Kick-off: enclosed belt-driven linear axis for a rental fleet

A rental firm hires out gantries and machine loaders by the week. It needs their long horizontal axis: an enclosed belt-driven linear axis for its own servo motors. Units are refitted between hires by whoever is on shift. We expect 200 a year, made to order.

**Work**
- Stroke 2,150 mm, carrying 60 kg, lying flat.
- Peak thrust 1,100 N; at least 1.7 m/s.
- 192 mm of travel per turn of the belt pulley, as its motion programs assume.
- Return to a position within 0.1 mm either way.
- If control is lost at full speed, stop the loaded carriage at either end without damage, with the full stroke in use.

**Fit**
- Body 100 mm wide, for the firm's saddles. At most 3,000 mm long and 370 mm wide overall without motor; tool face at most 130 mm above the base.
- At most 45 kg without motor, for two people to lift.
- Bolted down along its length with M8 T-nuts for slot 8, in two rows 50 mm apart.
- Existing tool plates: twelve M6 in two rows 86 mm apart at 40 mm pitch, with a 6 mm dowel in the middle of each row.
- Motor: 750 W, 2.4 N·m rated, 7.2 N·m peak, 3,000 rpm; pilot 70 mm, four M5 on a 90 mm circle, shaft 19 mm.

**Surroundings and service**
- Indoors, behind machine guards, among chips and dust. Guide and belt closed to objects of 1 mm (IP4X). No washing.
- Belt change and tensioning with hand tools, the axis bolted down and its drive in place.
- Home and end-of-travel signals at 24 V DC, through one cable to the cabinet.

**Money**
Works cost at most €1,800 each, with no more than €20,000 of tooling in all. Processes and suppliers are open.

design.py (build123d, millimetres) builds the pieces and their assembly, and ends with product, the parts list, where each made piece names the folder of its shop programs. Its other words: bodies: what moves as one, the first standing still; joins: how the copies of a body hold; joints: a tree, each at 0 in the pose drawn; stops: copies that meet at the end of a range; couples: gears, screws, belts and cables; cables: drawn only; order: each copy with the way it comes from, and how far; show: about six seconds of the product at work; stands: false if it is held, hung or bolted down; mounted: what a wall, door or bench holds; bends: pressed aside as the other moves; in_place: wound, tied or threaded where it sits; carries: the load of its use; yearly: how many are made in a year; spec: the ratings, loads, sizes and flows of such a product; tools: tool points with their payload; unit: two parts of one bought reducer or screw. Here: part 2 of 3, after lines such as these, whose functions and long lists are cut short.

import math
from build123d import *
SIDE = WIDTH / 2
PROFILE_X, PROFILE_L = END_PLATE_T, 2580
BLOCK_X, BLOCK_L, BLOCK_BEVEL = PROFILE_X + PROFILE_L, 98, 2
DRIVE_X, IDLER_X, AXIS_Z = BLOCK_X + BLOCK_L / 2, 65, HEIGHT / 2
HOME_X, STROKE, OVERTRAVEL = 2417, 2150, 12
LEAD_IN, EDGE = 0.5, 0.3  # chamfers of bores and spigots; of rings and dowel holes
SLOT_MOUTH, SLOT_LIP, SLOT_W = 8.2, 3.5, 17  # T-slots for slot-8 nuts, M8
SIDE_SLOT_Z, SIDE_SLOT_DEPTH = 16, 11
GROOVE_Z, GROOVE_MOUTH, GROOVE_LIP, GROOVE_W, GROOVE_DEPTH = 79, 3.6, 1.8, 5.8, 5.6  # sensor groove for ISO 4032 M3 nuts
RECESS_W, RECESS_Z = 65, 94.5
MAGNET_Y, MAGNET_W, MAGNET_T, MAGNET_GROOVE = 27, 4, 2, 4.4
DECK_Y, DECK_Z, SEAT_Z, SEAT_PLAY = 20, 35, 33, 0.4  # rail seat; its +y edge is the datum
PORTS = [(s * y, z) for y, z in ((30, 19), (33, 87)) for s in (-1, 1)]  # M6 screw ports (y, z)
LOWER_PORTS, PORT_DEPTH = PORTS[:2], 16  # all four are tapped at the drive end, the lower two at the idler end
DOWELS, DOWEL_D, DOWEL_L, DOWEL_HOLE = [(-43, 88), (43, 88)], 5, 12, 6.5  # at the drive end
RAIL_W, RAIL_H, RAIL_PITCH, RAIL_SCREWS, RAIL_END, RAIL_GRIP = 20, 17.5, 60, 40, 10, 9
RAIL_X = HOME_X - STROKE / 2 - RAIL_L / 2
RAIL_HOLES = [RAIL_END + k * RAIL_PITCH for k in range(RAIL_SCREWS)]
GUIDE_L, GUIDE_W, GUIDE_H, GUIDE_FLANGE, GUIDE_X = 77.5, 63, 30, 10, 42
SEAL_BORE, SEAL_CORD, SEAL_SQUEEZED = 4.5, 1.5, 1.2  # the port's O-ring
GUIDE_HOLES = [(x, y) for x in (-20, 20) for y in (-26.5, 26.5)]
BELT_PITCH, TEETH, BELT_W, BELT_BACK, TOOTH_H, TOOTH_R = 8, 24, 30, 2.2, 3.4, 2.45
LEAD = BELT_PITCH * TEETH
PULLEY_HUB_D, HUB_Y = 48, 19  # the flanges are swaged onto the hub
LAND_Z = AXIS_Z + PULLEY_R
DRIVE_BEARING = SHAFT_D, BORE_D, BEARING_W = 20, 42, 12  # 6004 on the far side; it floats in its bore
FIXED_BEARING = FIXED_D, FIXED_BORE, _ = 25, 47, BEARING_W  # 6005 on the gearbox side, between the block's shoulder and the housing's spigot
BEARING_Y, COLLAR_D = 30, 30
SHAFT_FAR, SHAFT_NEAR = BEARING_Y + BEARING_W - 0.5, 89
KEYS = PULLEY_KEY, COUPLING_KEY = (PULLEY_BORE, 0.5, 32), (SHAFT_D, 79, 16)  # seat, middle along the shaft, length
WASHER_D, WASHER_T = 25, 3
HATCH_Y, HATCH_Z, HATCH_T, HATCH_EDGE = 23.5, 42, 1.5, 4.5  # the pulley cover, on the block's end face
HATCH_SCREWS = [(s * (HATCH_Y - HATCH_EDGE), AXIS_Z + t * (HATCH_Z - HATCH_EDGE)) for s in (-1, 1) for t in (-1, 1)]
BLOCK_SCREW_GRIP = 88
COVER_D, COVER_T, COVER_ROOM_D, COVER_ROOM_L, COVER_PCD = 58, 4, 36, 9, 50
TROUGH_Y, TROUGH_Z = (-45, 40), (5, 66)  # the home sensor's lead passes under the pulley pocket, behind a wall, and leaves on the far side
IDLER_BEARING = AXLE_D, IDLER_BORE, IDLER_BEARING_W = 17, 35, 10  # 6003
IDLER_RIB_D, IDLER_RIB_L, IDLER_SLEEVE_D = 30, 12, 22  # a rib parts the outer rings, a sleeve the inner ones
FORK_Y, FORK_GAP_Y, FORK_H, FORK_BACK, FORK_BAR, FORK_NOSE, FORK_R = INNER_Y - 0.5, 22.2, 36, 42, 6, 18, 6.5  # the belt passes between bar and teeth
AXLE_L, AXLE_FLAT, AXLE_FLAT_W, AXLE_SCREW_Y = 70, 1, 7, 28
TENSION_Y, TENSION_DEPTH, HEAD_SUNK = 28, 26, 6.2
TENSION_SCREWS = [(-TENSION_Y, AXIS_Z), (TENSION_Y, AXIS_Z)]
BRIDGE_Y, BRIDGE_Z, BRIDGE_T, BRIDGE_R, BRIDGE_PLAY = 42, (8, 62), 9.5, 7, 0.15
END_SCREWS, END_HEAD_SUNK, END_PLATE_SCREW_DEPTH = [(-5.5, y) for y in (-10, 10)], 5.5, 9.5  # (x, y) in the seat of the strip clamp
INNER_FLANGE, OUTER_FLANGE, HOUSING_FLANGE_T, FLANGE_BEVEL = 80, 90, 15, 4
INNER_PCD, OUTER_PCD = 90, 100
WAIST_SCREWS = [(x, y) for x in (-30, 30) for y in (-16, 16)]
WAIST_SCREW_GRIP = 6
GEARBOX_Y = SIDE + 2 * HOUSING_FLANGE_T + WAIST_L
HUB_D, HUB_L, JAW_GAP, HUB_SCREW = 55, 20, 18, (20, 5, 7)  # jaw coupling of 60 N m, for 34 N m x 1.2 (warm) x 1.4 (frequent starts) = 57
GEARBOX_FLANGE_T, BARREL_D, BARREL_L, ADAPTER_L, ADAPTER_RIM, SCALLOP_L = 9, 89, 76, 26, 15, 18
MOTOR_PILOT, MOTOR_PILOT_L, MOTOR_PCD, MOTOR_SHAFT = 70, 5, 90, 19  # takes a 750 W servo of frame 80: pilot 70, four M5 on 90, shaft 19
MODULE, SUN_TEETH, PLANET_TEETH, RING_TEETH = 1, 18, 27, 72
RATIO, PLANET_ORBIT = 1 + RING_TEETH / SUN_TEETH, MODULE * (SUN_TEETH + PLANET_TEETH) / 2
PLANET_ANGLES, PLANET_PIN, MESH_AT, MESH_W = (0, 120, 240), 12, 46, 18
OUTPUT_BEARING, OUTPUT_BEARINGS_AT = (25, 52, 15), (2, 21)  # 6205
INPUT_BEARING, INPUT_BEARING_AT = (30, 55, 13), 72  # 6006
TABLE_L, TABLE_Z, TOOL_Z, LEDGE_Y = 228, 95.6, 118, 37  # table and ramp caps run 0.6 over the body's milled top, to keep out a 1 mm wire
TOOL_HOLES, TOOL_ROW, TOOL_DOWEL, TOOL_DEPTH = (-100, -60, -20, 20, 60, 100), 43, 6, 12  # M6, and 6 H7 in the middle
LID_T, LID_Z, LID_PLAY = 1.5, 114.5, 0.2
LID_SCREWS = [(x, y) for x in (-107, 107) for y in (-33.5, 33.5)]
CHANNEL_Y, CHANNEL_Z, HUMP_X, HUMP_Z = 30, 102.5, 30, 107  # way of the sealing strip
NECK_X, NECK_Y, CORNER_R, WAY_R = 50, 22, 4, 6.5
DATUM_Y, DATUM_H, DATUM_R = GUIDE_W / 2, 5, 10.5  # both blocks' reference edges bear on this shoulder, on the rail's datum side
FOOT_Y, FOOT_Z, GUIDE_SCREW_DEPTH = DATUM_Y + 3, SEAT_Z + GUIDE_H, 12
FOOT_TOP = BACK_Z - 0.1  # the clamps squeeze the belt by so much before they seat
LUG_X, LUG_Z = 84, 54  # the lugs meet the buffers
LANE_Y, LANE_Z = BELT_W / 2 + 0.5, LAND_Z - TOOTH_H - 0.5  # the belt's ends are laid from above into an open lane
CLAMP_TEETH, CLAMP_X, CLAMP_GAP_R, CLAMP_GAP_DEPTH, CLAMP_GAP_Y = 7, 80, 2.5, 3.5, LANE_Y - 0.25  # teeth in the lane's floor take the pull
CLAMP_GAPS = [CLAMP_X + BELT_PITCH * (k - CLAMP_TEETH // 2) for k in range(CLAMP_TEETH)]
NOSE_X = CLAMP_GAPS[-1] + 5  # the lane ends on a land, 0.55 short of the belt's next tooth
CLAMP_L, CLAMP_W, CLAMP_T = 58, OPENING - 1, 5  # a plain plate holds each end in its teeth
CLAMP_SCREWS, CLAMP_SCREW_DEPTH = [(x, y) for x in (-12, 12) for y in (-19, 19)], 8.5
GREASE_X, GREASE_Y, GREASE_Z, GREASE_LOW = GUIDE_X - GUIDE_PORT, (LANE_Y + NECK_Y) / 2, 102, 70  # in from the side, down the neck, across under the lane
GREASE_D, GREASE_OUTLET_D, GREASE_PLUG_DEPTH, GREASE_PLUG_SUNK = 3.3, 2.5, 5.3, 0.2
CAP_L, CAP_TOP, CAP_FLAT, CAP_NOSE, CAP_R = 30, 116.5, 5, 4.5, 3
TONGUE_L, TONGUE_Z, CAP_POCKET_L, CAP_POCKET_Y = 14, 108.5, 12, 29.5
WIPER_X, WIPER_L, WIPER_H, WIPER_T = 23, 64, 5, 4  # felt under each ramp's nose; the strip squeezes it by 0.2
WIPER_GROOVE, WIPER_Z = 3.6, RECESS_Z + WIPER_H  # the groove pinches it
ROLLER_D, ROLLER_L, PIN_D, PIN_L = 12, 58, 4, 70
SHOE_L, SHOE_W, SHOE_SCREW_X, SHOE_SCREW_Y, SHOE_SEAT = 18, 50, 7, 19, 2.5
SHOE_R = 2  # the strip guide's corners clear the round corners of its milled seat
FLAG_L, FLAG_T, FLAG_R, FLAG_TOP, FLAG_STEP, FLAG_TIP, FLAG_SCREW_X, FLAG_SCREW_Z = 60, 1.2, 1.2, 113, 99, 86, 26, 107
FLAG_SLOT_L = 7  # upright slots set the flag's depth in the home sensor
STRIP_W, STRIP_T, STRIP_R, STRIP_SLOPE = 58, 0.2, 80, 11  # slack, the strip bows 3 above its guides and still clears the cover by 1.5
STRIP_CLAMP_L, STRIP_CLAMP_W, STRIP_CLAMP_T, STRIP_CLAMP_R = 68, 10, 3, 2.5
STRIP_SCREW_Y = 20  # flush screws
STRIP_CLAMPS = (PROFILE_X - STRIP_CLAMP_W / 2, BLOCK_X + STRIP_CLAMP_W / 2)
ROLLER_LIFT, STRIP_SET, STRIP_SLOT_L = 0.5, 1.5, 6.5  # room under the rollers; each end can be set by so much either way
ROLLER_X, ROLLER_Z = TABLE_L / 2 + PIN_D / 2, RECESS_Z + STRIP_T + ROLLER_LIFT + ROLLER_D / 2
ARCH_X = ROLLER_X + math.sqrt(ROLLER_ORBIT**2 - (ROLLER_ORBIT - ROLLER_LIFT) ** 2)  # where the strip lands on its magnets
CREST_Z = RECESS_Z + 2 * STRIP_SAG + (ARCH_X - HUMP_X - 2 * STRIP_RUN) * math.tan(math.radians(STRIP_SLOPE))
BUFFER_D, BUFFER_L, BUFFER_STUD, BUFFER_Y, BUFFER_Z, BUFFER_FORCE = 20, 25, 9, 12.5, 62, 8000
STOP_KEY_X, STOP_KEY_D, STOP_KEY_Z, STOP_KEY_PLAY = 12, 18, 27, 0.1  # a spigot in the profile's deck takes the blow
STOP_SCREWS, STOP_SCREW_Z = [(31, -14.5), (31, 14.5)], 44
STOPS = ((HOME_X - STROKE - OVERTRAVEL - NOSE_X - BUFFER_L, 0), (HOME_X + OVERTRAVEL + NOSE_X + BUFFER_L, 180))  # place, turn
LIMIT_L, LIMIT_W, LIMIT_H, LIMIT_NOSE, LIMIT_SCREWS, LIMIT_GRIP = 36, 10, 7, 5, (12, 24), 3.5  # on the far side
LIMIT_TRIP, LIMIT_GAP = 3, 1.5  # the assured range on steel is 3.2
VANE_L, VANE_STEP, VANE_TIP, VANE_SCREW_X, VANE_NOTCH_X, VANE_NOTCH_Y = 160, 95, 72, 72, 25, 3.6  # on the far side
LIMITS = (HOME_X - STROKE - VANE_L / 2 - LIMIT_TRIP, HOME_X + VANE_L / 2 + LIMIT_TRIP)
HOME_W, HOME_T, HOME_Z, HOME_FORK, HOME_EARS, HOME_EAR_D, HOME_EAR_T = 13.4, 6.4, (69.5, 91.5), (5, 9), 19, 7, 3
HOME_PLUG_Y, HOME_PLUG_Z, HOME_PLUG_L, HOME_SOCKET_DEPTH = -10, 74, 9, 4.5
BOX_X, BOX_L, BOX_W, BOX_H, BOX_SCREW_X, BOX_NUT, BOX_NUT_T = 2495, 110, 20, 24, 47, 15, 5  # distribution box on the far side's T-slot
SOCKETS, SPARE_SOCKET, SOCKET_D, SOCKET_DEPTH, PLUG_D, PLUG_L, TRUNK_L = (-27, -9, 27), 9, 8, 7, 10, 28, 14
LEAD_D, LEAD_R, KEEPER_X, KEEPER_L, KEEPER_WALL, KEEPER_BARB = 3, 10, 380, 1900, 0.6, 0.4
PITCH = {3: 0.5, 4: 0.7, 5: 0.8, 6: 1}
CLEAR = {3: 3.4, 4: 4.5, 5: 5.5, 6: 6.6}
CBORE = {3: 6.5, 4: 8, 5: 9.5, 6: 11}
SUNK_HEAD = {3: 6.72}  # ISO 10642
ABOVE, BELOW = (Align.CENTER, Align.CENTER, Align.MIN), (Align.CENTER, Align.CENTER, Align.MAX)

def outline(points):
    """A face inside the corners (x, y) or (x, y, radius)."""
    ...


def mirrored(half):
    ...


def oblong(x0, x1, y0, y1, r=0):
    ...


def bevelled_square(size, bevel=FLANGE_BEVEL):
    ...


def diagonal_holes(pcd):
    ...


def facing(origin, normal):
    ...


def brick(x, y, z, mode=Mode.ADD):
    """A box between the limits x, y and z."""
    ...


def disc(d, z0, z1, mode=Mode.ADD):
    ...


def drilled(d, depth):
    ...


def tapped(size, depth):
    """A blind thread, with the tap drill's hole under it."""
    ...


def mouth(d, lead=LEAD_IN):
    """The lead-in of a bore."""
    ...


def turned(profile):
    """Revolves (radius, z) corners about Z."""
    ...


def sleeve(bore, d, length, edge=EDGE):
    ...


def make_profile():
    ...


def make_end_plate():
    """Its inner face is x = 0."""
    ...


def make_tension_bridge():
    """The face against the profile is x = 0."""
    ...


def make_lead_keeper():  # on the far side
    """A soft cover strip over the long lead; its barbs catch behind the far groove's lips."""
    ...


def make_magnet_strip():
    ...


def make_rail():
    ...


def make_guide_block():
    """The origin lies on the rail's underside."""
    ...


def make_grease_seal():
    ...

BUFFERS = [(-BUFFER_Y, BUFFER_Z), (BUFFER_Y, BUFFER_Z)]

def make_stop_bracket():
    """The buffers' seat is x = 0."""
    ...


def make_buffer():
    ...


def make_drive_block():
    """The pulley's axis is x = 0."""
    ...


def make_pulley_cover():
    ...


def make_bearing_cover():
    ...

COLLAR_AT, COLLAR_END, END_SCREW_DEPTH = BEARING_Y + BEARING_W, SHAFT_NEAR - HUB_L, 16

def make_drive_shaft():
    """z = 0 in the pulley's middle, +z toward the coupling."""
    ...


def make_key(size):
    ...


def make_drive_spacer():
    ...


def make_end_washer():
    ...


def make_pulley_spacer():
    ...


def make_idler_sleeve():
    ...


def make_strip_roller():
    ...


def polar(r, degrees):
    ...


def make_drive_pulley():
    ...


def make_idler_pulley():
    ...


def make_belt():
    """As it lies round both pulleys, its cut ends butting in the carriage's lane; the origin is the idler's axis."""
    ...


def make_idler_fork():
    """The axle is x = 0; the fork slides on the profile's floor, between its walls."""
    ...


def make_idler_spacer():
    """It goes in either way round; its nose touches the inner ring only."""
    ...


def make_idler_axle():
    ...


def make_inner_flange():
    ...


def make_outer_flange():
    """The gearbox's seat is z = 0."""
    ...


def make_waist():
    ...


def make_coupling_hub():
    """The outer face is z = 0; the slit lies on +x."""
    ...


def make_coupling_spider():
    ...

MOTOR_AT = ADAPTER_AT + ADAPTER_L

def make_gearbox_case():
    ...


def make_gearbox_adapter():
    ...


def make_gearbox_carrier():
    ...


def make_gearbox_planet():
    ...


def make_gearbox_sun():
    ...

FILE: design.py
def make_bearing_ring(size, outer):
    """The inner or the outer ring of a sealed ball bearing (bore, outside, width)."""
    bore, d, width = size
    race = bore + 0.32 * (d - bore)
    with BuildPart() as ring:
        turned(sleeve(race + 0.1, d, width) if outer else sleeve(bore, race, width))
    return ring.part


# ---- Carriage
GUIDE_SCREWS = [(s * GUIDE_X + x, y) for s in (-1, 1) for x, y in GUIDE_HOLES]
NOSE_SCREWS = [(s * (CLAMP_X + x), y) for s in (-1, 1) for x, y in CLAMP_SCREWS]
SHOE_SCREWS = [(s * (HUMP_X + SHOE_SCREW_X), y) for s in (-1, 1) for y in (-SHOE_SCREW_Y, SHOE_SCREW_Y)]
TONGUE_SEAT = oblong(TABLE_L / 2 - TONGUE_L - CORNER_R, TABLE_L / 2 + 3 * CORNER_R, -LEDGE_Y, LEDGE_Y, CORNER_R)
SHOE_SEAT_PLAN, STRIP_WAY = (oblong(x, TABLE_L / 2 + 2 * WAY_R, -CHANNEL_Y, CHANNEL_Y, WAY_R) for x in (HUMP_X, NECK_X))
BLOCK_SEAT = oblong(-LUG_X, LUG_X, -SIDE, DATUM_Y, DATUM_R)
LANE_WELL = oblong(-CLAMP_GAPS[0], CLAMP_GAPS[0], -LANE_Y, LANE_Y, WAY_R)
CARRIAGE_GAPS = [s * x for s in (-1, 1) for x in CLAMP_GAPS]
GREASE_WAYS = (-GREASE_X, GREASE_X)
SMALL_SCREW_DEPTH, NIPPLE_DEPTH = 7, 7
GREASE_INLET_L, GREASE_RISER_L, GREASE_CROSS_L = SIDE - GREASE_Y + 1.5, GREASE_Z - FOOT_Z - 1, FOOT_Y + 1.5


def tooth_slot():
    """The room that a ball mill leaves across the lane; the ball's centre is z = 0."""
    with BuildPart() as slot:
        with BuildSketch():
            SlotCenterToCenter(2 * CLAMP_GAP_Y, 2 * CLAMP_GAP_R, rotation=90)
            split(bisect_by=Plane.YZ)
        revolve(axis=Axis.Y, revolution_arc=180)
        with BuildSketch():
            SlotCenterToCenter(2 * CLAMP_GAP_Y, 2 * CLAMP_GAP_R, rotation=90)
        extrude(amount=BELT_BACK + TOOTH_H)
    return slot.part


def make_carriage():
    gap = tooth_slot()
    with BuildPart() as carriage:
        brick((-TABLE_L / 2, TABLE_L / 2), (-SIDE, SIDE), (TABLE_Z, TOOL_Z))
        brick((-NECK_X, NECK_X), (-NECK_Y, NECK_Y), (FOOT_TOP, TABLE_Z))
        brick((-NOSE_X, NOSE_X), (-FOOT_Y, FOOT_Y), (LUG_Z, FOOT_TOP))
        brick((-LUG_X, LUG_X), (-FOOT_Y, FOOT_Y), (LUG_Z, FOOT_Z - DATUM_H), Mode.SUBTRACT)
        extrude(Plane.XY.offset(FOOT_Z) * outline(BLOCK_SEAT), -DATUM_H, mode=Mode.SUBTRACT)
        for y, z in ((LEDGE_Y, LID_Z), (CHANNEL_Y, HUMP_Z), (LANE_Y, LAND_Z)):
            brick((-TABLE_L, TABLE_L), (-y, y), (z, TOOL_Z), Mode.SUBTRACT)
        for s in (-1, 1):
            for corners, z in ((SHOE_SEAT_PLAN, CHANNEL_Z), (TONGUE_SEAT, TONGUE_Z), (STRIP_WAY, FOOT_TOP)):
                extrude(Plane((0, 0, z), (s, 0, 0), (0, 0, 1)) * outline(corners), TOOL_Z - z, mode=Mode.SUBTRACT)
        extrude(Plane.XY.offset(LANE_Z) * outline(LANE_WELL), LAND_Z - LANE_Z, mode=Mode.SUBTRACT)
        with Locations(*[(x, 0, LAND_Z - CLAMP_GAP_DEPTH + CLAMP_GAP_R) for x in CARRIAGE_GAPS]):
            add(gap, mode=Mode.SUBTRACT)
        with Locations(*[(x, s * TOOL_ROW, TOOL_Z) for x in TOOL_HOLES for s in (-1, 1)]):
            tapped(6, TOOL_DEPTH)
        with Locations(*[(0, s * TOOL_ROW, TOOL_Z) for s in (-1, 1)]):
            drilled(TOOL_DOWEL, TOOL_DEPTH)
            mouth(TOOL_DOWEL, EDGE)
        with Locations(*[facing((x, y, FOOT_Z), (0, 0, -1)) for x, y in GUIDE_SCREWS]):
            tapped(5, GUIDE_SCREW_DEPTH)
        with Locations(*[(x, y, FOOT_TOP) for x, y in NOSE_SCREWS]):
            tapped(4, CLAMP_SCREW_DEPTH)
        with Locations(*[(x, y, TONGUE_Z) for x, y in LID_SCREWS]):
            drilled(3, TONGUE_Z - TABLE_Z)
        with Locations(*[(x, y, CHANNEL_Z) for x, y in SHOE_SCREWS]):
            tapped(3, SMALL_SCREW_DEPTH)
        with Locations(*[facing((s * x, side * SIDE, FLAG_SCREW_Z), (0, side, 0)) for x, side in ((FLAG_SCREW_X, -1), (VANE_SCREW_X, 1)) for s in (-1, 1)]):
            tapped(3, SMALL_SCREW_DEPTH)
        with Locations(*[facing((x, SIDE, GREASE_Z), (0, 1, 0)) for x in GREASE_WAYS]):  # one grease way to each guide block
            tapped(6, NIPPLE_DEPTH)
            drilled(GREASE_D, GREASE_INLET_L)
        with Locations(*[facing((x, GREASE_Y, FOOT_Z), (0, 0, -1)) for x in GREASE_WAYS]):
            drilled(4, GREASE_PLUG_DEPTH)
            drilled(GREASE_D, GREASE_RISER_L)
        with Locations(*[facing((x, FOOT_Y, GREASE_LOW), (0, 1, 0)) for x in GREASE_WAYS]):
            drilled(4, GREASE_PLUG_DEPTH)
            drilled(GREASE_D, GREASE_CROSS_L)
        with Locations(*[facing((x, 0, FOOT_Z), (0, 0, -1)) for x in GREASE_WAYS]):
            drilled(GREASE_OUTLET_D, GREASE_LOW - FOOT_Z)
    return carriage.part


def make_belt_clamp():
    with BuildPart() as clamp:
        Box(CLAMP_L, CLAMP_W, CLAMP_T, align=ABOVE)
        with Locations(*CLAMP_SCREWS):
            Hole(CLEAR[4] / 2)
    return clamp.part


def shoe_height(x):
    return CREST_Z - CHANNEL_Z - STRIP_R + math.sqrt(STRIP_R**2 - x**2)


def make_strip_guide():
    """The origin is its foot, against the carriage's hump."""
    with BuildPart() as guide:
        with BuildSketch(Plane.XZ):
            with BuildLine():
                Polyline((0, shoe_height(0)), (0, 0), (SHOE_L, 0), (SHOE_L, shoe_height(SHOE_L)))
                RadiusArc((0, shoe_height(0)), (SHOE_L, shoe_height(SHOE_L)), STRIP_R)
            make_face()
        extrude(amount=SHOE_W / 2, both=True)
        fillet(guide.edges().filter_by(Axis.Z), SHOE_R)
        with Locations(*[(SHOE_SCREW_X, s * SHOE_SCREW_Y, SHOE_SEAT) for s in (-1, 1)]):
            CounterBoreHole(CLEAR[3] / 2, CBORE[3] / 2, 0)
    return guide.part


CAP_SIDE = [(0, TABLE_Z), (CAP_L, TABLE_Z), (CAP_L, TABLE_Z + CAP_NOSE), (CAP_FLAT, CAP_TOP), (0, CAP_TOP)]
TONGUE_Y = LEDGE_Y - LID_PLAY
ROLLER_POCKET = oblong(-2 * CAP_R, CAP_POCKET_L, -CAP_POCKET_Y, CAP_POCKET_Y, CAP_R)
TONGUE_SCREWS = [(x - TABLE_L / 2, y) for x, y in LID_SCREWS if x > 0]
PIN_GROOVE_L = PIN_L + PIN_D + 0.4
WIPER_SEAT = oblong(WIPER_X - WIPER_GROOVE / 2, WIPER_X + WIPER_GROOVE / 2, -(WIPER_L + WIPER_GROOVE) / 2, (WIPER_L + WIPER_GROOVE) / 2, WIPER_GROOVE / 2)
WIPER = oblong(-WIPER_L / 2, WIPER_L / 2, -WIPER_H, 0, 0.5)


def make_ramp_cap():
    """The face against the carriage is x = 0."""
    with BuildPart() as cap:
        extrude(Plane.XZ * outline(CAP_SIDE), SIDE, both=True)
        extrude(outline(oblong(-CAP_L, CAP_L, -SIDE, SIDE, CAP_R)), TOOL_Z, mode=Mode.INTERSECT)
        extrude(Plane.XY.offset(TABLE_Z) * outline(ROLLER_POCKET), TONGUE_Z - TABLE_Z, mode=Mode.SUBTRACT)
        brick((-TONGUE_L, 0), (-TONGUE_Y, TONGUE_Y), (TONGUE_Z, LID_Z))
        with BuildSketch(Plane.YZ):  # the carriage's end shuts the roller's pin in
            with Locations((0, ROLLER_Z)):
                SlotOverall(PIN_GROOVE_L, PIN_D)
        extrude(amount=PIN_D, mode=Mode.SUBTRACT)
        with BuildSketch(Plane.XY.offset(WIPER_Z)):
            with Locations((WIPER_X, 0)):
                SlotCenterToCenter(WIPER_L, WIPER_GROOVE, rotation=90)
        extrude(amount=TABLE_Z - WIPER_Z, mode=Mode.SUBTRACT)
        with Locations(*[(x, y, LID_Z) for x, y in TONGUE_SCREWS]):
            Hole(CLEAR[3] / 2)
    return cap.part


def make_strip_wiper():
    """Its top edge is z = 0."""
    with BuildPart() as wiper:
        extrude(Plane.YZ * outline(WIPER), WIPER_T / 2, both=True)
    return wiper.part


LID = oblong(LID_PLAY - TABLE_L / 2, TABLE_L / 2 - LID_PLAY, LID_PLAY - LEDGE_Y, LEDGE_Y - LID_PLAY, 1)


def make_carriage_cover():
    with BuildPart() as cover:
        extrude(outline(LID), LID_T)
        with Locations(*LID_SCREWS):
            Hole(CLEAR[3] / 2)
    return cover.part


FLAG_REACH = (HOME_W + FLAG_T) / 2  # the flag runs in the middle of the sensor's fork
VANE_REACH = LIMIT_H + LIMIT_GAP + FLAG_T


def stepped_section(step, reach, tip):
    """Corners (y, z) of a sheet that lies on the carriage at y = 0, steps out and hangs down."""
    t, r = FLAG_T, FLAG_R
    return [(0, FLAG_TOP), (-t, FLAG_TOP), (-t, step + t, r), (-reach, step + t, r + t), (-reach, tip), (t - reach, tip), (t - reach, step, r), (0, step, r + t)]


def make_sensor_flag():
    with BuildPart() as flag:
        extrude(Plane.YZ * outline(stepped_section(FLAG_STEP, FLAG_REACH, FLAG_TIP)), FLAG_L / 2, both=True)
        with BuildSketch(Plane.XZ):
            with Locations(*[(s * FLAG_SCREW_X, FLAG_SCREW_Z) for s in (-1, 1)]):
                SlotOverall(FLAG_SLOT_L, CLEAR[3], rotation=90)
        extrude(amount=FLAG_T, mode=Mode.SUBTRACT)
    return flag.part


def make_limit_vane():  # on the far side
    """The steel target of both limit switches; its notch leaves the grease nipples free."""
    with BuildPart() as vane:
        extrude(Plane.YZ * outline(stepped_section(VANE_STEP, VANE_REACH, VANE_TIP)), VANE_L / 2, both=True)
        brick((-VANE_NOTCH_X, VANE_NOTCH_X), (-VANE_NOTCH_Y, 0), (VANE_STEP, FLAG_TOP), Mode.SUBTRACT)
        with Locations(*[facing((s * VANE_SCREW_X, 0, FLAG_SCREW_Z), (0, 1, 0)) for s in (-1, 1)]):
            Hole(CLEAR[3] / 2)
    return vane.part


# ---- Seal
STRIP_ENDS = (STRIP_CLAMPS[0] - STRIP_CLAMP_W / 2 + STRIP_SET, STRIP_CLAMPS[1] + STRIP_CLAMP_W / 2 - STRIP_SET)


def strip_plan(start, end):
    """Corners of the strip, with open slots for the clamps' screws."""
    slot = ((0, -1, 0), (STRIP_SLOT_L, -1, 1.5), (STRIP_SLOT_L, 1, 1.5), (0, 1, 0))
    side = [(0, -STRIP_W / 2, 0), *[(x, s * STRIP_SCREW_Y + k * CLEAR[3] / 2, r) for s in (-1, 1) for x, k, r in slot], (0, STRIP_W / 2, 0)]
    return [(end - x, y, r) for x, y, r in side] + [(start + x, y, r) for x, y, r in reversed(side)]


def make_sealing_strip():
    """Flat strip, sprung into the arch that travels with the carriage; x = 0 is the arch's middle."""
    corner = STRIP_R * math.tan(math.radians(STRIP_SLOPE / 2))
    shift, rise = STRIP_T * math.tan(math.radians(STRIP_SLOPE / 2)), CREST_Z - RECESS_Z
    start, end = (x - HOME_X for x in STRIP_ENDS)
    under = mirrored([(corner - ARCH_X, 0, STRIP_R), (-HUMP_X - corner, rise, STRIP_R)])
    upper = mirrored([(ARCH_X - corner + shift, STRIP_T, STRIP_R - STRIP_T), (HUMP_X + corner + shift, rise + STRIP_T, STRIP_R + STRIP_T)])
    with BuildPart() as strip:
        extrude(Plane.XZ * outline([(start, 0), *under, (end, 0), (end, STRIP_T), *upper, (start, STRIP_T)]), STRIP_W / 2, both=True)
        extrude(outline(strip_plan(start, end)), 2 * rise, both=True, mode=Mode.INTERSECT)
    return strip.part


STRIP_CLAMP = oblong(-STRIP_CLAMP_W / 2, STRIP_CLAMP_W / 2, -STRIP_CLAMP_L / 2, STRIP_CLAMP_L / 2, STRIP_CLAMP_R)


def make_strip_clamp():
    with BuildPart() as clamp:
        extrude(outline(STRIP_CLAMP), STRIP_CLAMP_T)
        with Locations(*[(0, s * STRIP_SCREW_Y, STRIP_CLAMP_T) for s in (-1, 1)]):
            CounterSinkHole(CLEAR[3] / 2, SUNK_HEAD[3] / 2, counter_sink_angle=90)
    return clamp.part


# ---- Sensors and fittings
HOME_SOCKET = [(HOME_PLUG_Y + y, HOME_PLUG_Z + z) for y, z in ((-2, -3), (2, -3), (2, 2), (1, 3), (-2, 3))]  # keyed by its cut corner
M8_PINS, M8_INSERT_D = [(-1.7, 0), (0, 1.7), (1.7, 0)], 5.2  # IEC 61076-2-104, three poles, keyed by their pattern


def make_home_sensor():
    """The face against the profile is y = 0."""
    fork, depth = HOME_FORK
    with BuildPart() as sensor:
        brick((-HOME_T / 2, HOME_T / 2), (-HOME_W, 0), HOME_Z)
        brick((-HOME_T, HOME_T), (-(HOME_W + fork) / 2, -(HOME_W - fork) / 2), (HOME_Z[1] - depth, HOME_Z[1]), Mode.SUBTRACT)
        with BuildSketch(Plane.XZ):
            with Locations((0, GROOVE_Z)):
                SlotCenterToCenter(HOME_EARS, HOME_EAR_D)
                with GridLocations(HOME_EARS, 0, 2, 1):
                    Circle(3.2 / 2, mode=Mode.SUBTRACT)
        extrude(amount=HOME_EAR_T)
        extrude(Plane.YZ.offset(HOME_T / 2) * outline(HOME_SOCKET), -HOME_SOCKET_DEPTH, mode=Mode.SUBTRACT)
    return sensor.part


def make_home_plug():
    with BuildPart() as plug:
        extrude(Plane.YZ.offset(HOME_T / 2 - HOME_SOCKET_DEPTH) * outline(HOME_SOCKET), HOME_PLUG_L)
    return plug.part


def make_limit_switch():  # on the far side
    """It senses along +z, over its origin."""
    with BuildPart() as switch:
        extrude(outline(oblong(-LIMIT_NOSE, LIMIT_L - LIMIT_NOSE, -LIMIT_W / 2, LIMIT_W / 2, 1)), LIMIT_H)
        with Locations(*[(x, 0, LIMIT_H) for x in LIMIT_SCREWS]):
            CounterBoreHole(3.2 / 2, 3, LIMIT_H - LIMIT_GRIP)
    return switch.part


def make_sensor_box():  # on the far side
    """Four M8 sockets on top, one of them capped, and an M12 plug (IEC 61076-2-101, A-coded, eight pins) for the cabinet's cable; y = 0 lies on the profile."""
    with BuildPart() as box:
        extrude(Plane.XZ * outline(oblong(-BOX_L / 2, BOX_L / 2, -BOX_H / 2, BOX_H / 2, 3)), -BOX_W)
        with Locations(*[facing((s * BOX_SCREW_X, BOX_W, 0), (0, 1, 0)) for s in (-1, 1)]):
            Hole(CLEAR[4] / 2)
        with Locations(*[(x, BOX_W / 2, BOX_H / 2) for x in SOCKETS]):
            drilled(SOCKET_D, SOCKET_DEPTH + 1)
            disc(M8_INSERT_D, -SOCKET_DEPTH - 1, -1)
            with Locations(*M8_PINS):
                drilled(1.1, SOCKET_DEPTH)
        with Locations((SPARE_SOCKET, BOX_W / 2, BOX_H / 2)):
            disc(PLUG_D, 0, 4)
        with Locations(facing((BOX_L / 2, BOX_W / 2, 0), (1, 0, 0))):
            disc(12, 0, TRUNK_L)
            disc(8.3, 5, TRUNK_L, Mode.SUBTRACT)
            brick((-0.7, 0.7), (3.4, 4.5), (5, TRUNK_L))
            with Locations((0, 0), *[polar(2.75, 90 + 45 * k) for k in range(1, 8)]):
                disc(0.8, 5, TRUNK_L - 2)
    return box.part


def make_sensor_plug():  # moulded on each lead
    with BuildPart() as plug:
        turned([(0, -1), (M8_INSERT_D / 2 + 0.1, -1), (M8_INSERT_D / 2 + 0.1, -SOCKET_DEPTH), (SOCKET_D / 2, -SOCKET_DEPTH), (SOCKET_D / 2, 0),
                (PLUG_D / 2, 0), (PLUG_D / 2, 0.6 * PLUG_L), (LEAD_D, PLUG_L), (0, PLUG_L)])
        with Locations(*M8_PINS):
            disc(1, 1 - SOCKET_DEPTH, -1)
    return plug.part


def make_box_nut():
    with BuildPart() as nut:
        extrude(outline(bevelled_square(BOX_NUT, 1)), BOX_NUT_T)
        Hole(4 / 2)
    return nut.part


def make_grease_nipple():  # on the far side
    with BuildPart() as nipple:
        with BuildSketch():
            RegularPolygon(7 / 2, 6, major_radius=False)
        extrude(amount=3)
        disc(6, -5, 0)
        with Locations((0, 0, 3)):
            CounterSinkHole(0.75, 2.5, counter_sink_angle=120)
    return nipple.part


# ---- Standard parts
HEADS = {3: (5.5, 2.5), 4: (7, 3), 5: (8.5, 4), 6: (10, 5)}  # ISO 4762: head, key
SMALL_KEYS = {3: 2, 4: 2.5, 5: 3, 6: 4}  # button and countersunk heads


def make_screw(standard, size, length):
    r, tip = size / 2, 0.1 * size
    shank = [(0, -length), (r - tip, -length), (r, tip - length)]
    (head, key), sunk = HEADS[size], SUNK_HEAD.get(size, 0) / 2
    top, key, rim = {
        "ISO4762": (size, key, [(r, 0), (head / 2, 0), (head / 2, size - tip), (head / 2 - tip, size)]),
        "ISO7380": (0.55 * size, SMALL_KEYS[size], [(r, 0), (0.95 * size, 0), (0.95 * size, 0.1 * size), (0.75 * size, 0.38 * size), (0.45 * size, 0.55 * size)]),
        "ISO10642": (0, SMALL_KEYS[size], [(r, r - sunk), (sunk, 0)]),
        "ISO4026": (0, r, [(r, 0)]),
    }[standard]
    with BuildPart() as screw:
        turned([*shank, *rim, (0, top)])
        with BuildSketch(Plane.XY.offset(top)):
            RegularPolygon(key / 2, 6, major_radius=False)
        extrude(amount=-0.55 * key, mode=Mode.SUBTRACT)
    return screw.part


def make_nut():
    with BuildPart() as nut:
        with BuildSketch():
            RegularPolygon(5.5 / 2, 6, major_radius=False)
            Circle(3 / 2, mode=Mode.SUBTRACT)
        extrude(amount=2.4)
    return nut.part


def make_dowel(d, length):
    r, edge = d / 2, d / 10
    with BuildPart() as dowel:
        turned([(0, 0), (r - edge, 0), (r, edge), (r, length - edge), (r - edge, length), (0, length)])
    return dowel.part


# Screws on turning and travelling pieces go in with medium-strength threadlocker, which also seals the grease plugs.
SCREWS = {
    "Rail screw": ("ISO4762", 5, 16), "Stop screw": ("ISO4762", 6, 20), "Limit screw": ("ISO4762", 3, 8), "Box screw": ("ISO4762", 4, 30),
    "Bridge screw": ("ISO4762", 6, 16), "Tension screw": ("ISO4762", 6, 30), "Lock screw": ("ISO4026", 6, 16), "Axle screw": ("ISO4026", 5, 10),
    "Block screw": ("ISO4762", 6, 100), "Shaft screw": ("ISO7380", 6, 16), "Cover screw": ("ISO4762", 4, 12), "End plate screw": ("ISO4762", 4, 35),
    "Housing screw": ("ISO4762", 6, 25), "Waist screw": ("ISO4762", 5, 16), "Hub screw": ("ISO4762", 6, 20), "Gearbox screw": ("ISO4762", 6, 20),
    "Carriage screw": ("ISO4762", 5, 20), "Clamp screw": ("ISO4762", 4, 12), "Guide screw": ("ISO4762", 3, 8), "Lid screw": ("ISO7380", 3, 16),
    "Flag screw": ("ISO7380", 3, 6), "Strip screw": ("ISO10642", 3, 10), "Sensor screw": ("ISO7380", 3, 8), "Pulley cover screw": ("ISO7380", 3, 8),
    "Grease plug": ("ISO4026", 4, 4),
}

if __name__ == "__main__":
    screw = {name: make_screw(*size) for name, size in SCREWS.items()}
    magnet_strip, guide_block, stop_bracket, buffer, limit_switch = make_magnet_strip(), make_guide_block(), make_stop_bracket(), make_buffer(), make_limit_switch()
    wiper, idler_spacer, hub, planet = make_strip_wiper(), make_idler_spacer(), make_coupling_hub(), make_gearbox_planet()
    grease_seal, sensor_plug, box_nut = make_grease_seal(), make_sensor_plug(), make_box_nut()
    belt_clamp, strip_guide, ramp_cap, roller, strip_clamp, nipple = make_belt_clamp(), make_strip_guide(), make_ramp_cap(), make_strip_roller(), make_strip_clamp(), make_grease_nipple()
    dowel, roller_pin, nut = make_dowel(DOWEL_D, DOWEL_L), make_dowel(PIN_D, PIN_L), make_nut()
    drive_rings, fixed_rings, idler_rings, output_rings, input_rings = (
        [make_bearing_ring(size, outer) for outer in (False, True)] for size in (DRIVE_BEARING, FIXED_BEARING, IDLER_BEARING, OUTPUT_BEARING, INPUT_BEARING))

    TO_X, FROM_X, TO_NEAR, TO_FAR, FLIP = Rot(0, 90, 0), Rot(0, -90, 0), Rot(90, 0, 0), Rot(-90, 0, 0), Rot(180, 0, 0)
    drive, idler = (Pos(x, 0, AXIS_Z) * TO_NEAR for x in (DRIVE_X, IDLER_X))
    gearbox, home, box = drive * Pos(0, 0, GEARBOX_Y), Pos(HOME_X, 0, 0), Pos(BOX_X, SIDE, SIDE_SLOT_Z)
    limits = [Pos(x, SIDE, GROOVE_Z) * TO_FAR for x in LIMITS]
    ends = [home * Rot(0, 0, turn) for turn in (180, 0)]
    stops = [Pos(x, 0, 0) * Rot(0, 0, turn) for x, turn in STOPS]
    hubs = [drive * Pos(0, 0, SHAFT_NEAR + JAW_GAP / 2) * Rot(0, turn, 0) * Pos(0, 0, -JAW_GAP / 2 - HUB_L) for turn in (0, 180)]
    idler_seats = [idler * Pos(0, 0, z) for z in (IDLER_RIB_L / 2, -IDLER_RIB_L / 2 - IDLER_BEARING_W)]
    head_seat = PROFILE_X - BRIDGE_T + HEAD_SUNK

    assembly = Compound(children=[
        Pos(PROFILE_X, 0, 0) * make_profile(),  # Profile-1
        *[Pos(PROFILE_X, s * MAGNET_Y, RECESS_Z) * magnet_strip for s in (-1, 1)],  # Magnet strip
        Pos(KEEPER_X, SIDE, GROOVE_Z) * make_lead_keeper(),  # Lead keeper-1
        Pos(RAIL_X, 0, SEAT_Z) * make_rail(),  # Rail-1
        *[Pos(RAIL_X + x, 0, SEAT_Z + RAIL_GRIP) * screw["Rail screw"] for x in RAIL_HOLES],  # Rail screw
        *[at * stop_bracket for at in stops],  # Stop bracket
        *[at * Pos(x, y, STOP_SCREW_Z) * screw["Stop screw"] for at in stops for x, y in STOP_SCREWS],  # Stop screw
        *[at * Pos(0, y, z) * TO_X * buffer for at in stops for y, z in BUFFERS],  # Buffer
        *[Pos(BLOCK_X - DOWEL_L / 2, y, z) * TO_X * dowel for y, z in DOWELS],  # Dowel
        Pos(PROFILE_X, 0, 0) * make_tension_bridge(),  # Tension bridge-1
        *[Pos(head_seat, y, z) * FROM_X * screw["Bridge screw"] for y, z in LOWER_PORTS],  # Bridge screw
        Pos(PROFILE_X, 0, 0) * make_end_plate(),  # End plate-1
        *[Pos(PROFILE_X + x, y, RECESS_Z - END_HEAD_SUNK) * screw["End plate screw"] for x, y in END_SCREWS],  # End plate screw

        Pos(IDLER_X, 0, 0) * make_idler_fork(),  # Idler fork-1
        *[Pos(head_seat, y, z) * FROM_X * screw["Tension screw"] for y, z in TENSION_SCREWS],  # Tension screw
        Pos(IDLER_X - FORK_BACK - SCREWS["Lock screw"][2], 0, AXIS_Z) * FROM_X * screw["Lock screw"],  # Lock screw-1
        idler * make_idler_axle(),  # Idler axle-1
        Pos(IDLER_X, AXLE_SCREW_Y, AXIS_Z + AXLE_D / 2 - AXLE_FLAT + SCREWS["Axle screw"][2]) * screw["Axle screw"],  # Axle screw-1
        idler * make_idler_pulley(),  # Idler pulley-1
        *[at * idler_rings[0] for at in idler_seats],  # Idler bearing inner
        *[at * idler_rings[1] for at in idler_seats],  # Idler bearing outer
        idler * Pos(0, 0, -IDLER_RIB_L / 2) * make_idler_sleeve(),  # Idler sleeve-1
        *[idler * side * Pos(0, 0, IDLER_RIB_L / 2 + IDLER_BEARING_W) * idler_spacer for side in (Location(), FLIP)],  # Idler spacer
        Pos(DRIVE_X, 0, 0) * make_drive_block(),  # Drive block-1
        *[Pos(BLOCK_X + BLOCK_SCREW_GRIP, y, z) * TO_X * screw["Block screw"] for y, z in PORTS],  # Block screw
        Pos(BLOCK_X + BLOCK_L, 0, 0) * make_pulley_cover(),  # Pulley cover-1
        *[Pos(BLOCK_X + BLOCK_L + HATCH_T, y, z) * TO_X * screw["Pulley cover screw"] for y, z in HATCH_SCREWS],  # Pulley cover screw
        drive * make_drive_shaft(),  # Drive shaft-1
        drive * make_key(PULLEY_KEY),  # Key-1
        drive * make_key(COUPLING_KEY),  # Coupling key-1
        drive * Rot(0, 0, 90) * make_drive_pulley(),  # Drive pulley-1
        drive * Pos(0, 0, HUB_Y) * make_pulley_spacer(),  # Pulley spacer-1
        drive * Pos(0, 0, BEARING_Y) * fixed_rings[0],  # Fixed bearing inner-1
        drive * Pos(0, 0, BEARING_Y) * fixed_rings[1],  # Fixed bearing outer-1
        drive * Pos(0, 0, -BEARING_Y) * make_drive_spacer(),  # Drive spacer-1
        drive * Pos(0, 0, -COLLAR_AT) * drive_rings[0],  # Drive bearing inner-1
        drive * Pos(0, 0, -COLLAR_AT) * drive_rings[1],  # Drive bearing outer-1
        drive * FLIP * Pos(0, 0, COLLAR_AT) * make_end_washer(),  # End washer-1
        drive * FLIP * Pos(0, 0, COLLAR_AT + WASHER_T) * screw["Shaft screw"],  # Shaft screw-1
        drive * FLIP * Pos(0, 0, SIDE) * make_bearing_cover(),  # Bearing cover-1
        *[drive * FLIP * Pos(x, y, SIDE + COVER_T) * screw["Cover screw"] for x, y in diagonal_holes(COVER_PCD)],  # Cover screw
        drive * Pos(0, 0, SIDE) * make_inner_flange(),  # Inner flange-1
        drive * Pos(0, 0, SIDE + HOUSING_FLANGE_T) * make_waist(),  # Housing waist-1
        gearbox * make_outer_flange(),  # Outer flange-1
        *[drive * Pos(x, y, SIDE + HOUSING_FLANGE_T) * screw["Housing screw"] for x, y in diagonal_holes(INNER_PCD)],  # Housing screw
        *[drive * Pos(x, y, SIDE + HOUSING_FLANGE_T - WAIST_SCREW_GRIP) * FLIP * screw["Waist screw"] for x, y in WAIST_SCREWS],  # Waist screw
        *[gearbox * Pos(x, y, WAIST_SCREW_GRIP - HOUSING_FLANGE_T) * screw["Waist screw"] for x, y in WAIST_SCREWS],  # Waist screw
        *[at * hub for at in hubs],  # Coupling hub
        drive * Pos(0, 0, SHAFT_NEAR + JAW_GAP / 2) * make_coupling_spider(),  # Coupling spider-1
        *[at * Pos(*HUB_SCREW) * TO_FAR * screw["Hub screw"] for at in hubs],  # Hub screw
        gearbox * make_gearbox_case(),  # Gearbox case-1
        gearbox * make_gearbox_adapter(),  # Gearbox adapter-1
        gearbox * make_gearbox_carrier(),  # Gearbox carrier-1
        gearbox * make_gearbox_sun(),  # Gearbox sun-1
        *[gearbox * Rot(0, 0, a) * Pos(PLANET_ORBIT, 0, MESH_AT) * planet for a in PLANET_ANGLES],  # Gearbox planet
        *[gearbox * Pos(0, 0, z) * output_rings[0] for z in OUTPUT_BEARINGS_AT],  # Output bearing inner
        *[gearbox * Pos(0, 0, z) * output_rings[1] for z in OUTPUT_BEARINGS_AT],  # Output bearing outer
        gearbox * Pos(0, 0, INPUT_BEARING_AT) * input_rings[0],  # Input bearing inner-1
        gearbox * Pos(0, 0, INPUT_BEARING_AT) * input_rings[1],  # Input bearing outer-1
        *[gearbox * Pos(x, y, GEARBOX_FLANGE_T) * screw["Gearbox screw"] for x, y in diagonal_holes(OUTER_PCD)],  # Gearbox screw
        Pos(IDLER_X, 0, AXIS_Z) * make_belt(),  # Belt-1
        home * make_carriage(),  # Carriage-1
        *[home * Pos(s * GUIDE_X, 0, SEAT_Z) * guide_block for s in (-1, 1)],  # Guide block
        *[home * Pos(x, 0, FOOT_Z - SEAL_SQUEEZED / 2) * grease_seal for x in GREASE_WAYS],  # Grease seal
        *[home * Pos(x, GREASE_Y, FOOT_Z + GREASE_PLUG_SUNK) * FLIP * screw["Grease plug"] for x in GREASE_WAYS],  # Grease plug
        *[home * Pos(x, FOOT_Y - GREASE_PLUG_SUNK, GREASE_LOW) * TO_FAR * screw["Grease plug"] for x in GREASE_WAYS],  # Grease plug
        *[home * Pos(x, y, FOOT_Z - GUIDE_FLANGE) * FLIP * screw["Carriage screw"] for x, y in GUIDE_SCREWS],  # Carriage screw
        *[at * Pos(CLAMP_X, 0, FOOT_TOP) * belt_clamp for at in ends],  # Belt clamp
        *[home * Pos(x, y, FOOT_TOP + CLAMP_T) * screw["Clamp screw"] for x, y in NOSE_SCREWS],  # Clamp screw
        *[at * Pos(HUMP_X, 0, CHANNEL_Z) * strip_guide for at in ends],  # Strip guide
        *[home * Pos(x, y, CHANNEL_Z + SHOE_SEAT) * screw["Guide screw"] for x, y in SHOE_SCREWS],  # Guide screw
        *[at * Pos(TABLE_L / 2, 0, 0) * ramp_cap for at in ends],  # Ramp cap
        *[at * Pos(TABLE_L / 2 + WIPER_X, 0, WIPER_Z) * wiper for at in ends],  # Strip wiper
        *[at * Pos(ROLLER_X, ROLLER_L / 2, ROLLER_Z) * TO_NEAR * roller for at in ends],  # Strip roller
        *[at * Pos(ROLLER_X, PIN_L / 2, ROLLER_Z) * TO_NEAR * roller_pin for at in ends],  # Roller pin
        home * Pos(0, 0, LID_Z) * make_carriage_cover(),  # Carriage cover-1
        *[home * Pos(x, y, LID_Z + LID_T) * screw["Lid screw"] for x, y in LID_SCREWS],  # Lid screw
        *[home * Pos(x, SIDE, GREASE_Z) * TO_FAR * nipple for x in GREASE_WAYS],  # Grease nipple
        home * Pos(0, -SIDE, 0) * make_sensor_flag(),  # Sensor flag-1
        *[home * Pos(s * FLAG_SCREW_X, -SIDE - FLAG_T, FLAG_SCREW_Z) * TO_NEAR * screw["Flag screw"] for s in (-1, 1)],  # Flag screw
        home * Pos(0, SIDE, 0) * Rot(0, 0, 180) * make_limit_vane(),  # Limit vane-1
        *[home * Pos(s * VANE_SCREW_X, SIDE + FLAG_T, FLAG_SCREW_Z) * TO_FAR * screw["Flag screw"] for s in (-1, 1)],  # Flag screw
        home * Pos(0, -SIDE, 0) * make_home_sensor(),  # Home sensor-1
        home * Pos(0, -SIDE, 0) * make_home_plug(),  # Home plug-1
        *[home * Pos(s * HOME_EARS / 2, -SIDE - HOME_EAR_T, GROOVE_Z) * TO_NEAR * screw["Sensor screw"] for s in (-1, 1)],  # Sensor screw
        *[home * Pos(s * HOME_EARS / 2, GROOVE_LIP - SIDE, GROOVE_Z) * TO_FAR * nut for s in (-1, 1)],  # Sensor nut
        *[at * Pos(x, 0, -GROOVE_LIP) * FLIP * nut for at in limits for x in LIMIT_SCREWS],  # Sensor nut
        *[at * limit_switch for at in limits],  # Limit switch
        *[at * Pos(x, 0, LIMIT_GRIP) * screw["Limit screw"] for at in limits for x in LIMIT_SCREWS],  # Limit screw
        box * make_sensor_box(),  # Sensor box-1
        *[box * Pos(s * BOX_SCREW_X, BOX_W, 0) * TO_FAR * screw["Box screw"] for s in (-1, 1)],  # Box screw
        *[box * Pos(s * BOX_SCREW_X, -SLOT_LIP, 0) * TO_NEAR * box_nut for s in (-1, 1)],  # Box nut
        *[box * Pos(x, BOX_W / 2, BOX_H / 2) * sensor_plug for x in SOCKETS],  # Sensor plug
        home * Pos(0, 0, RECESS_Z) * make_sealing_strip(),  # Sealing strip-1
        *[Pos(x, 0, RECESS_Z + STRIP_T) * strip_clamp for x in STRIP_CLAMPS],  # Strip clamp
        *[Pos(x, s * STRIP_SCREW_Y, RECESS_Z + STRIP_T + STRIP_CLAMP_T) * screw["Strip screw"] for x in STRIP_CLAMPS for s in (-1, 1)],  # Strip screw
    ])


# ---- Product
def copies(name, first, last=None):
    """Name-1 to Name-first, or Name-first to Name-last."""
    return [f"{name}-{k}" for k in (range(first, last + 1) if last else range(1, first + 1))]


def made(name, material, finish, **more):
    return {name: {"folder": name.lower().replace(" ", "_"), "material": material, "finish": finish, **more}}


def thread(male, d, start, end, pitch=None):
    return {"male": male, "d": d, "pitch": pitch or PITCH[d], "from": list(start), "to": list(end)}


def stop_steps(k, s):
    """Builds stop k aside, brings it in from the end on side s, drops its spigot into the deck, and screws it down."""
    pair = (2 * k - 1, 2 * k)
    return [{"group": f"stop {k}", "steps": [{"put": [f"Stop bracket-{k}"]}, put(copies("Buffer", *pair), [-s, 0, 0], 40)]},
            {"put": [f"@stop {k}"], "path": [[0, 0, SEAT_Z - STOP_KEY_Z + LEAD_IN], [s * 170, 0, 0]]}, put(copies("Stop screw", *pair), UP, 90)]


def put(names, way, travel):
    return {"put": [names] if isinstance(names, str) else names, "from": way, "travel": travel}


UP, DOWN, NEAR, FAR, LEFT, RIGHT = [0, 0, 1], [0, 0, -1], [0, -1, 0], [0, 1, 0], [-1, 0, 0], [1, 0, 0]
ALLOY, EXTRUDED, ANODISED = "aluminium 6061-T6", "aluminium 6063-T6", "aluminium"
GEARBOX = "planetary gearbox, size 90, 5:1, 50 N m, 8 arcmin, input 19 / 70 / 90"
COUPLING = "jaw coupling 55 x 58, keyed clamping hubs 20 / 20, spider 98 Shore A, 60 N m rated, 120 N m peak"
IDLER = "flanged idler pulley HTD 24-8M-30, hobbed, on two sealed ball bearings 6003-2RS, bore 17"
IDLER_COPIES = ["Idler pulley-1", *copies("Idler bearing inner", 2), *copies("Idler bearing outer", 2), "Idler sleeve-1"]
GEARBOX_COPIES = ["Gearbox case-1", "Gearbox adapter-1", "Gearbox carrier-1", "Gearbox sun-1", *copies("Gearbox planet", 3),
                  *copies("Output bearing inner", 2), *copies("Output bearing outer", 2), "Input bearing inner-1", "Input bearing outer-1"]

# Ways of the sensors' leads as (place, direction), each from its sensor to its plug on the box; none enters the guide chamber or the pulley pocket
GROOVE_Y, WALL_Y, SOCKET_Y = SIDE - (GROOVE_LIP + GROOVE_DEPTH) / 2, SIDE + LIMIT_H / 2, SIDE + BOX_W / 2
TROUGH_X, RUN_Z, RUN = BLOCK_X + LEAD_R, TROUGH_Z[1], 3 * LEAD_R
HOME_TAIL, LIMIT_TAILS = HOME_X + HOME_T / 2 - HOME_SOCKET_DEPTH + HOME_PLUG_L, [x + LIMIT_L - LIMIT_NOSE for x in LIMITS]


def into_socket(k, way):
    """The last bend of a lead that comes along way, down into plug k."""
    x = BOX_X + SOCKETS[k]
    return [((x - way[0] * LEAD_R, SOCKET_Y, RUN_Z), way), ((x, SOCKET_Y, SIDE_SLOT_Z + BOX_H / 2 + PLUG_L), DOWN)]


LEADS = [
    [((HOME_TAIL, HOME_PLUG_Y - SIDE, HOME_PLUG_Z), RIGHT), ((HOME_TAIL + RUN, -WALL_Y, GROOVE_Z), RIGHT), ((HOME_TAIL + 2 * RUN, -GROOVE_Y, GROOVE_Z), RIGHT),
     ((BLOCK_X, -GROOVE_Y, GROOVE_Z), RIGHT), ((TROUGH_X, TROUGH_Y[0], GROOVE_Z - LEAD_R), DOWN), ((TROUGH_X, TROUGH_Y[0], TROUGH_Z[0] + LEAD_R), DOWN),
     ((TROUGH_X, TROUGH_Y[0] + LEAD_R, TROUGH_Z[0]), FAR), ((TROUGH_X, TROUGH_Y[1] - LEAD_R, TROUGH_Z[0]), FAR), ((TROUGH_X, TROUGH_Y[1], TROUGH_Z[0] + LEAD_R), UP),
     ((TROUGH_X, TROUGH_Y[1], RUN_Z - LEAD_R), UP), ((TROUGH_X, SIDE, RUN_Z), FAR), ((BLOCK_X, SOCKET_Y, RUN_Z), LEFT), *into_socket(2, LEFT)],
    [((LIMIT_TAILS[0], WALL_Y, GROOVE_Z), RIGHT), ((LIMIT_TAILS[0] + RUN, GROOVE_Y, GROOVE_Z), RIGHT), ((KEEPER_X + KEEPER_L, GROOVE_Y, GROOVE_Z), RIGHT),
     ((KEEPER_X + KEEPER_L + RUN, WALL_Y, GROOVE_Z), RIGHT), ((KEEPER_X + KEEPER_L + 2 * RUN, WALL_Y, RUN_Z), RIGHT), *into_socket(0, RIGHT)],
    [((LIMIT_TAILS[1], WALL_Y, GROOVE_Z), RIGHT), ((LIMIT_TAILS[1] + RUN, WALL_Y, GROOVE_Z), RIGHT), ((LIMIT_TAILS[1] + RUN + LEAD_R, WALL_Y, GROOVE_Z - LEAD_R), DOWN),
     ((LIMIT_TAILS[1] + RUN, WALL_Y, GROOVE_Z - 2 * LEAD_R), LEFT), ((BOX_X + SOCKETS[2], WALL_Y, GROOVE_Z - 2 * LEAD_R), LEFT), *into_socket(1, LEFT)],
]

product = {
    "name": "Belt-driven linear axis, size 100, stroke 2150",
    "yearly": 200,  # made to order
    "pieces": {
        **made("Profile", EXTRUDED, ANODISED), **made("End plate", ALLOY, ANODISED), **made("Tension bridge", ALLOY, ANODISED),
        **made("Stop bracket", ALLOY, ANODISED), **made("Idler fork", ALLOY, ANODISED), **made("Idler axle", "steel C45", "blackened steel"),
        **made("Idler spacer", "free-cutting steel 11SMnPb30", "blackened steel"), **made("Pulley cover", "aluminium 5052-H32", ANODISED),
        **made("Drive block", ALLOY, ANODISED), **made("Drive shaft", "steel C45", "blackened steel"),
        **made("Strip wiper", "felt", "grey felt"), **made("Drive spacer", "free-cutting steel 11SMnPb30", "blackened steel"),
        **made("Pulley spacer", "free-cutting steel 11SMnPb30", "blackened steel"), **made("Limit vane", "steel DC01", "zinc steel"),
        **made("End washer", "free-cutting steel 11SMnPb30", "blackened steel"), **made("Bearing cover", ALLOY, ANODISED),
        **made("Inner flange", ALLOY, ANODISED), **made("Housing waist", EXTRUDED, ANODISED), **made("Outer flange", ALLOY, ANODISED),
        **made("Carriage", ALLOY, ANODISED), **made("Belt clamp", ALLOY, ANODISED), **made("Strip guide", "acetal (POM)", "white plastic"),
        **made("Ramp cap", "acetal (POM)", "white plastic"), **made("Strip roller", "acetal (POM)", "white plastic"),
        **made("Carriage cover", "aluminium 5052-H32", ANODISED), **made("Sensor flag", "stainless steel 304", "stainless steel"),
        **made("Sealing strip", "stainless spring steel 301", "stainless steel", flexible=True), **made("Strip clamp", "aluminium 5052-H32", ANODISED),
        **{name: {"bought": f"{standard} M{size}x{length}", "finish": "zinc steel"} for name, (standard, size, length) in SCREWS.items()},
        "Sensor nut": {"bought": "ISO4032 M3"},
        "Dowel": {"bought": f"ISO2338 {DOWEL_D}x{DOWEL_L}"},
        "Roller pin": {"bought": f"ISO2338 {PIN_D}x{PIN_L}"},
        **{name: {"bought": f"parallel key DIN 6885 A 6 x 6 x {length}", "material": "steel C45", "finish": "steel"} for name, (_, _, length) in zip(("Key", "Coupling key"), KEYS)},
        "Grease seal": {"bought": f"ORING {SEAL_BORE}x{SEAL_CORD}", "material": "rubber NBR"},
        "Fixed bearing inner": {"bought": "BEARING 6005"}, "Fixed bearing outer": {"bought": "BEARING 6005"},
        "Drive bearing inner": {"bought": "BEARING 6004"}, "Drive bearing outer": {"bought": "BEARING 6004"},
        "Drive pulley": {"bought": "flanged timing pulley HTD 24-8M-30, hobbed, finished bore 22 H7 with DIN 6885 keyway", "material": "steel C45", "finish": "blackened steel", "grams": 620},
        "Idler pulley": {"bought": IDLER, "material": ALLOY, "finish": ANODISED, "grams": 160},
        **{name: {"bought": IDLER, "material": "bearing steel 100Cr6", "finish": "steel", "grams": grams}
           for name, grams in (("Idler bearing inner", 14), ("Idler bearing outer", 25), ("Idler sleeve", 14))},
        "Rail": {"bought": "linear guide rail HGR20, 2360 long", "material": "bearing steel 100Cr6", "finish": "steel", "grams": 5200},
        "Guide block": {"bought": "linear guide ball block HGW20CC, with top grease ports", "material": "bearing steel 100Cr6", "finish": "steel", "grams": 400},
        "Belt": {"bought": "open-ended timing belt HTD 8M, 30 wide, polyurethane with steel cords", "material": "TPU", "finish": "black rubber", "grams": 1050},
        "Magnet strip": {"bought": "self-adhesive magnetic rubber strip 4 x 2", "material": "rubber", "finish": "black rubber", "grams": 70},
        "Lead keeper": {"bought": "snap-in groove cover strip, soft, for a mouth of 3.6", "material": "TPE", "finish": "black rubber", "grams": 10},
        "Buffer": {"bought": "polyurethane buffer 20 x 25 with M6 stud, 90 Shore A, 20 J and 4 kN at 10 mm", "material": "TPU", "finish": "#c8892c plastic", "grams": 15,
                   "threads": [thread(True, 6, (0, 0, 0), (0, 0, -BUFFER_STUD))]},
        "Coupling hub": {"bought": COUPLING, "material": ALLOY, "finish": "aluminium", "grams": 140,
                         "threads": [thread(False, 6, (HUB_SCREW[0], -0.75, HUB_SCREW[2]), (HUB_SCREW[0], -18, HUB_SCREW[2]))]},
        "Coupling spider": {"bought": COUPLING, "material": "TPU", "finish": "#e8e4d0 plastic", "grams": 25},
        "Gearbox case": {"bought": GEARBOX, "material": "alloy steel 42CrMo4", "finish": "#c9cee0 paint", "grams": 1500},
        "Gearbox adapter": {"bought": GEARBOX, "material": ALLOY, "finish": "#c9cee0 paint", "grams": 400,
                            "threads": [thread(False, 5, (x, y, MOTOR_AT), (x, y, MOTOR_AT - 12)) for x, y in diagonal_holes(MOTOR_PCD)]},
        **{name: {"bought": GEARBOX, "material": "case-hardening steel 16MnCr5", "finish": "steel", "grams": grams} for name, grams in (
            ("Gearbox carrier", 700), ("Gearbox sun", 230), ("Gearbox planet", 63), ("Output bearing inner", 45), ("Output bearing outer", 85),
            ("Input bearing inner", 40), ("Input bearing outer", 76))},
        "Grease nipple": {"bought": "flush grease nipple DIN 3405 M6", "material": "brass C360", "finish": "brass", "grams": 2, "threads": [thread(True, 6, (0, 0, 0), (0, 0, -5))]},
        "Home sensor": {"bought": "slotted photo sensor, 5 mm gap, NPN, 24 V 15 mA, with keyed socket", "material": "PBT-GF30", "finish": "#8f8f84 plastic", "grams": 4},
        "Home plug": {"bought": "keyed 3-pole plug for that photo sensor, on its lead", "material": "PA6", "finish": "#8f8f84 plastic", "grams": 1},
        "Limit switch": {"bought": "flat inductive proximity sensor, 4 mm on steel, NPN normally closed, 24 V 15 mA, with lead", "material": "PBT-GF30", "finish": "black plastic", "grams": 5},
        "Sensor plug": {"bought": "moulded plug M8, 3 poles, 60 V 3 A, on the sensor's lead", "material": "PA6", "finish": "black plastic", "grams": 6,
                        "threads": [thread(True, SOCKET_D, (0, 0, 0), (0, 0, -SOCKET_DEPTH), 1)]},
        "Sensor box": {"bought": "passive sensor distribution box, 4 sockets M8 3-pole, plug M12 8-pole, 30 V 2 A", "material": "PBT-GF30", "finish": "black plastic", "grams": 85,
                       "threads": [thread(False, SOCKET_D, (x, BOX_W / 2, BOX_H / 2), (x, BOX_W / 2, BOX_H / 2 - SOCKET_DEPTH - 1), 1) for x in SOCKETS]},
        "Box nut": {"bought": "T-slot nut M4 for slot 8", "material": "mild steel S235", "finish": "zinc steel", "grams": 8, "threads": [thread(False, 4, (0, 0, 0), (0, 0, BOX_NUT_T))]},
    },
    "bodies": {
        "frame": ["Profile-1"],
        "carriage": ["Carriage-1", *copies("Guide block", 2), *copies("Carriage screw", 8), *copies("Belt clamp", 2), *copies("Clamp screw", 8),
                     *copies("Strip guide", 2), *copies("Guide screw", 4), *copies("Ramp cap", 2), *copies("Strip wiper", 2), *copies("Roller pin", 2), "Carriage cover-1",
                     *copies("Lid screw", 4), *copies("Grease nipple", 2), *copies("Grease plug", 4), *copies("Grease seal", 2), "Sensor flag-1", "Limit vane-1", *copies("Flag screw", 4)],
        "drive pulley": ["Drive pulley-1", "Drive shaft-1", "Key-1", "Coupling key-1", "Drive spacer-1", "Pulley spacer-1",
                         "Drive bearing inner-1", "Fixed bearing inner-1", "End washer-1", "Shaft screw-1", *copies("Coupling hub", 2), "Coupling spider-1", *copies("Hub screw", 2),
                         "Gearbox carrier-1", *copies("Output bearing inner", 2)],
        "idler": ["Idler pulley-1", *copies("Idler bearing outer", 2)],
        "gearbox input": ["Gearbox sun-1", "Input bearing inner-1"],
        **{f"planet {k}": [f"Gearbox planet-{k}"] for k in (1, 2, 3)},
        **{f"roller {k}": [f"Strip roller-{k}"] for k in (1, 2)},
    },
    "joins": [
        *[[f"Magnet strip-{k}", "Profile-1", "glue"] for k in (1, 2)],
        ["Lead keeper-1", "Profile-1", "snap"],
        *[[f"Strip wiper-{k}", f"Ramp cap-{k}", "press"] for k in (1, 2)],
        *[[name, "Profile-1", "press"] for name in copies("Dowel", 2)],
        *[[name, "Drive shaft-1", "press"] for name in ("Key-1", "Coupling key-1", "Drive pulley-1", "Drive bearing inner-1", "Fixed bearing inner-1")],
        ["Home plug-1", "Home sensor-1", "press"],
        ["Coupling hub-1", "Drive shaft-1", "clamp"], ["Coupling hub-2", "Gearbox carrier-1", "clamp"],
    ],
    "joints": [
        {"name": "travel", "type": "slide", "on": "frame", "moves": "carriage", "at": [HOME_X, 0, SEAT_Z + RAIL_H], "axis": RIGHT, "range": [-STROKE - OVERTRAVEL, OVERTRAVEL]},
        {"name": "pulley", "type": "hinge", "on": "frame", "moves": "drive pulley", "at": [DRIVE_X, 0, AXIS_Z], "axis": FAR},
        {"name": "idler", "type": "hinge", "on": "frame", "moves": "idler", "at": [IDLER_X, 0, AXIS_Z], "axis": FAR},
        {"name": "input", "type": "hinge", "on": "frame", "moves": "gearbox input", "at": [DRIVE_X, -GEARBOX_Y - INPUT_BEARING_AT, AXIS_Z], "axis": FAR},
        *[{"name": f"planet {k}", "type": "hinge", "on": "drive pulley", "moves": f"planet {k}", "axis": FAR,
           "at": [DRIVE_X + polar(PLANET_ORBIT, a).X, -GEARBOX_Y - MESH_AT - MESH_W / 2, AXIS_Z + polar(PLANET_ORBIT, a).Y]} for k, a in enumerate(PLANET_ANGLES, 1)],
        *[{"name": f"roller {k}", "type": "hinge", "on": "carriage", "moves": f"roller {k}", "at": [HOME_X + s * ROLLER_X, 0, ROLLER_Z], "axis": FAR} for k, s in ((1, -1), (2, 1))],
    ],
    "stops": [{"joint": "travel", "at": -STROKE - OVERTRAVEL, "between": ["Carriage-1", "Buffer-1"]},
              {"joint": "travel", "at": OVERTRAVEL, "between": ["Carriage-1", "Buffer-3"]}],
    "couples": [
        {"follows": "pulley", "drive": "travel", "ratio": 360 / LEAD, "between": ["Drive pulley-1", "Carriage-1"], "belt": "Belt-1"},
        {"follows": "idler", "drive": "pulley", "between": ["Idler pulley-1", "Drive pulley-1"], "belt": "Belt-1"},
        {"follows": "input", "drive": "pulley", "ratio": RATIO, "between": ["Gearbox sun-1", "Gearbox carrier-1"], "unit": True},
        *[{"follows": f"planet {k}", "drive": "pulley", "ratio": -RING_TEETH / PLANET_TEETH, "between": [f"Gearbox planet-{k}", "Gearbox carrier-1"], "unit": True} for k in (1, 2, 3)],
    ],
    "bends": [["Sealing strip-1", name] for name in ["Carriage-1", *copies("Strip guide", 2), *copies("Guide screw", 4), *copies("Strip roller", 2), *copies("Roller pin", 2),
                                                     *copies("Ramp cap", 2), *copies("Strip wiper", 2)]],
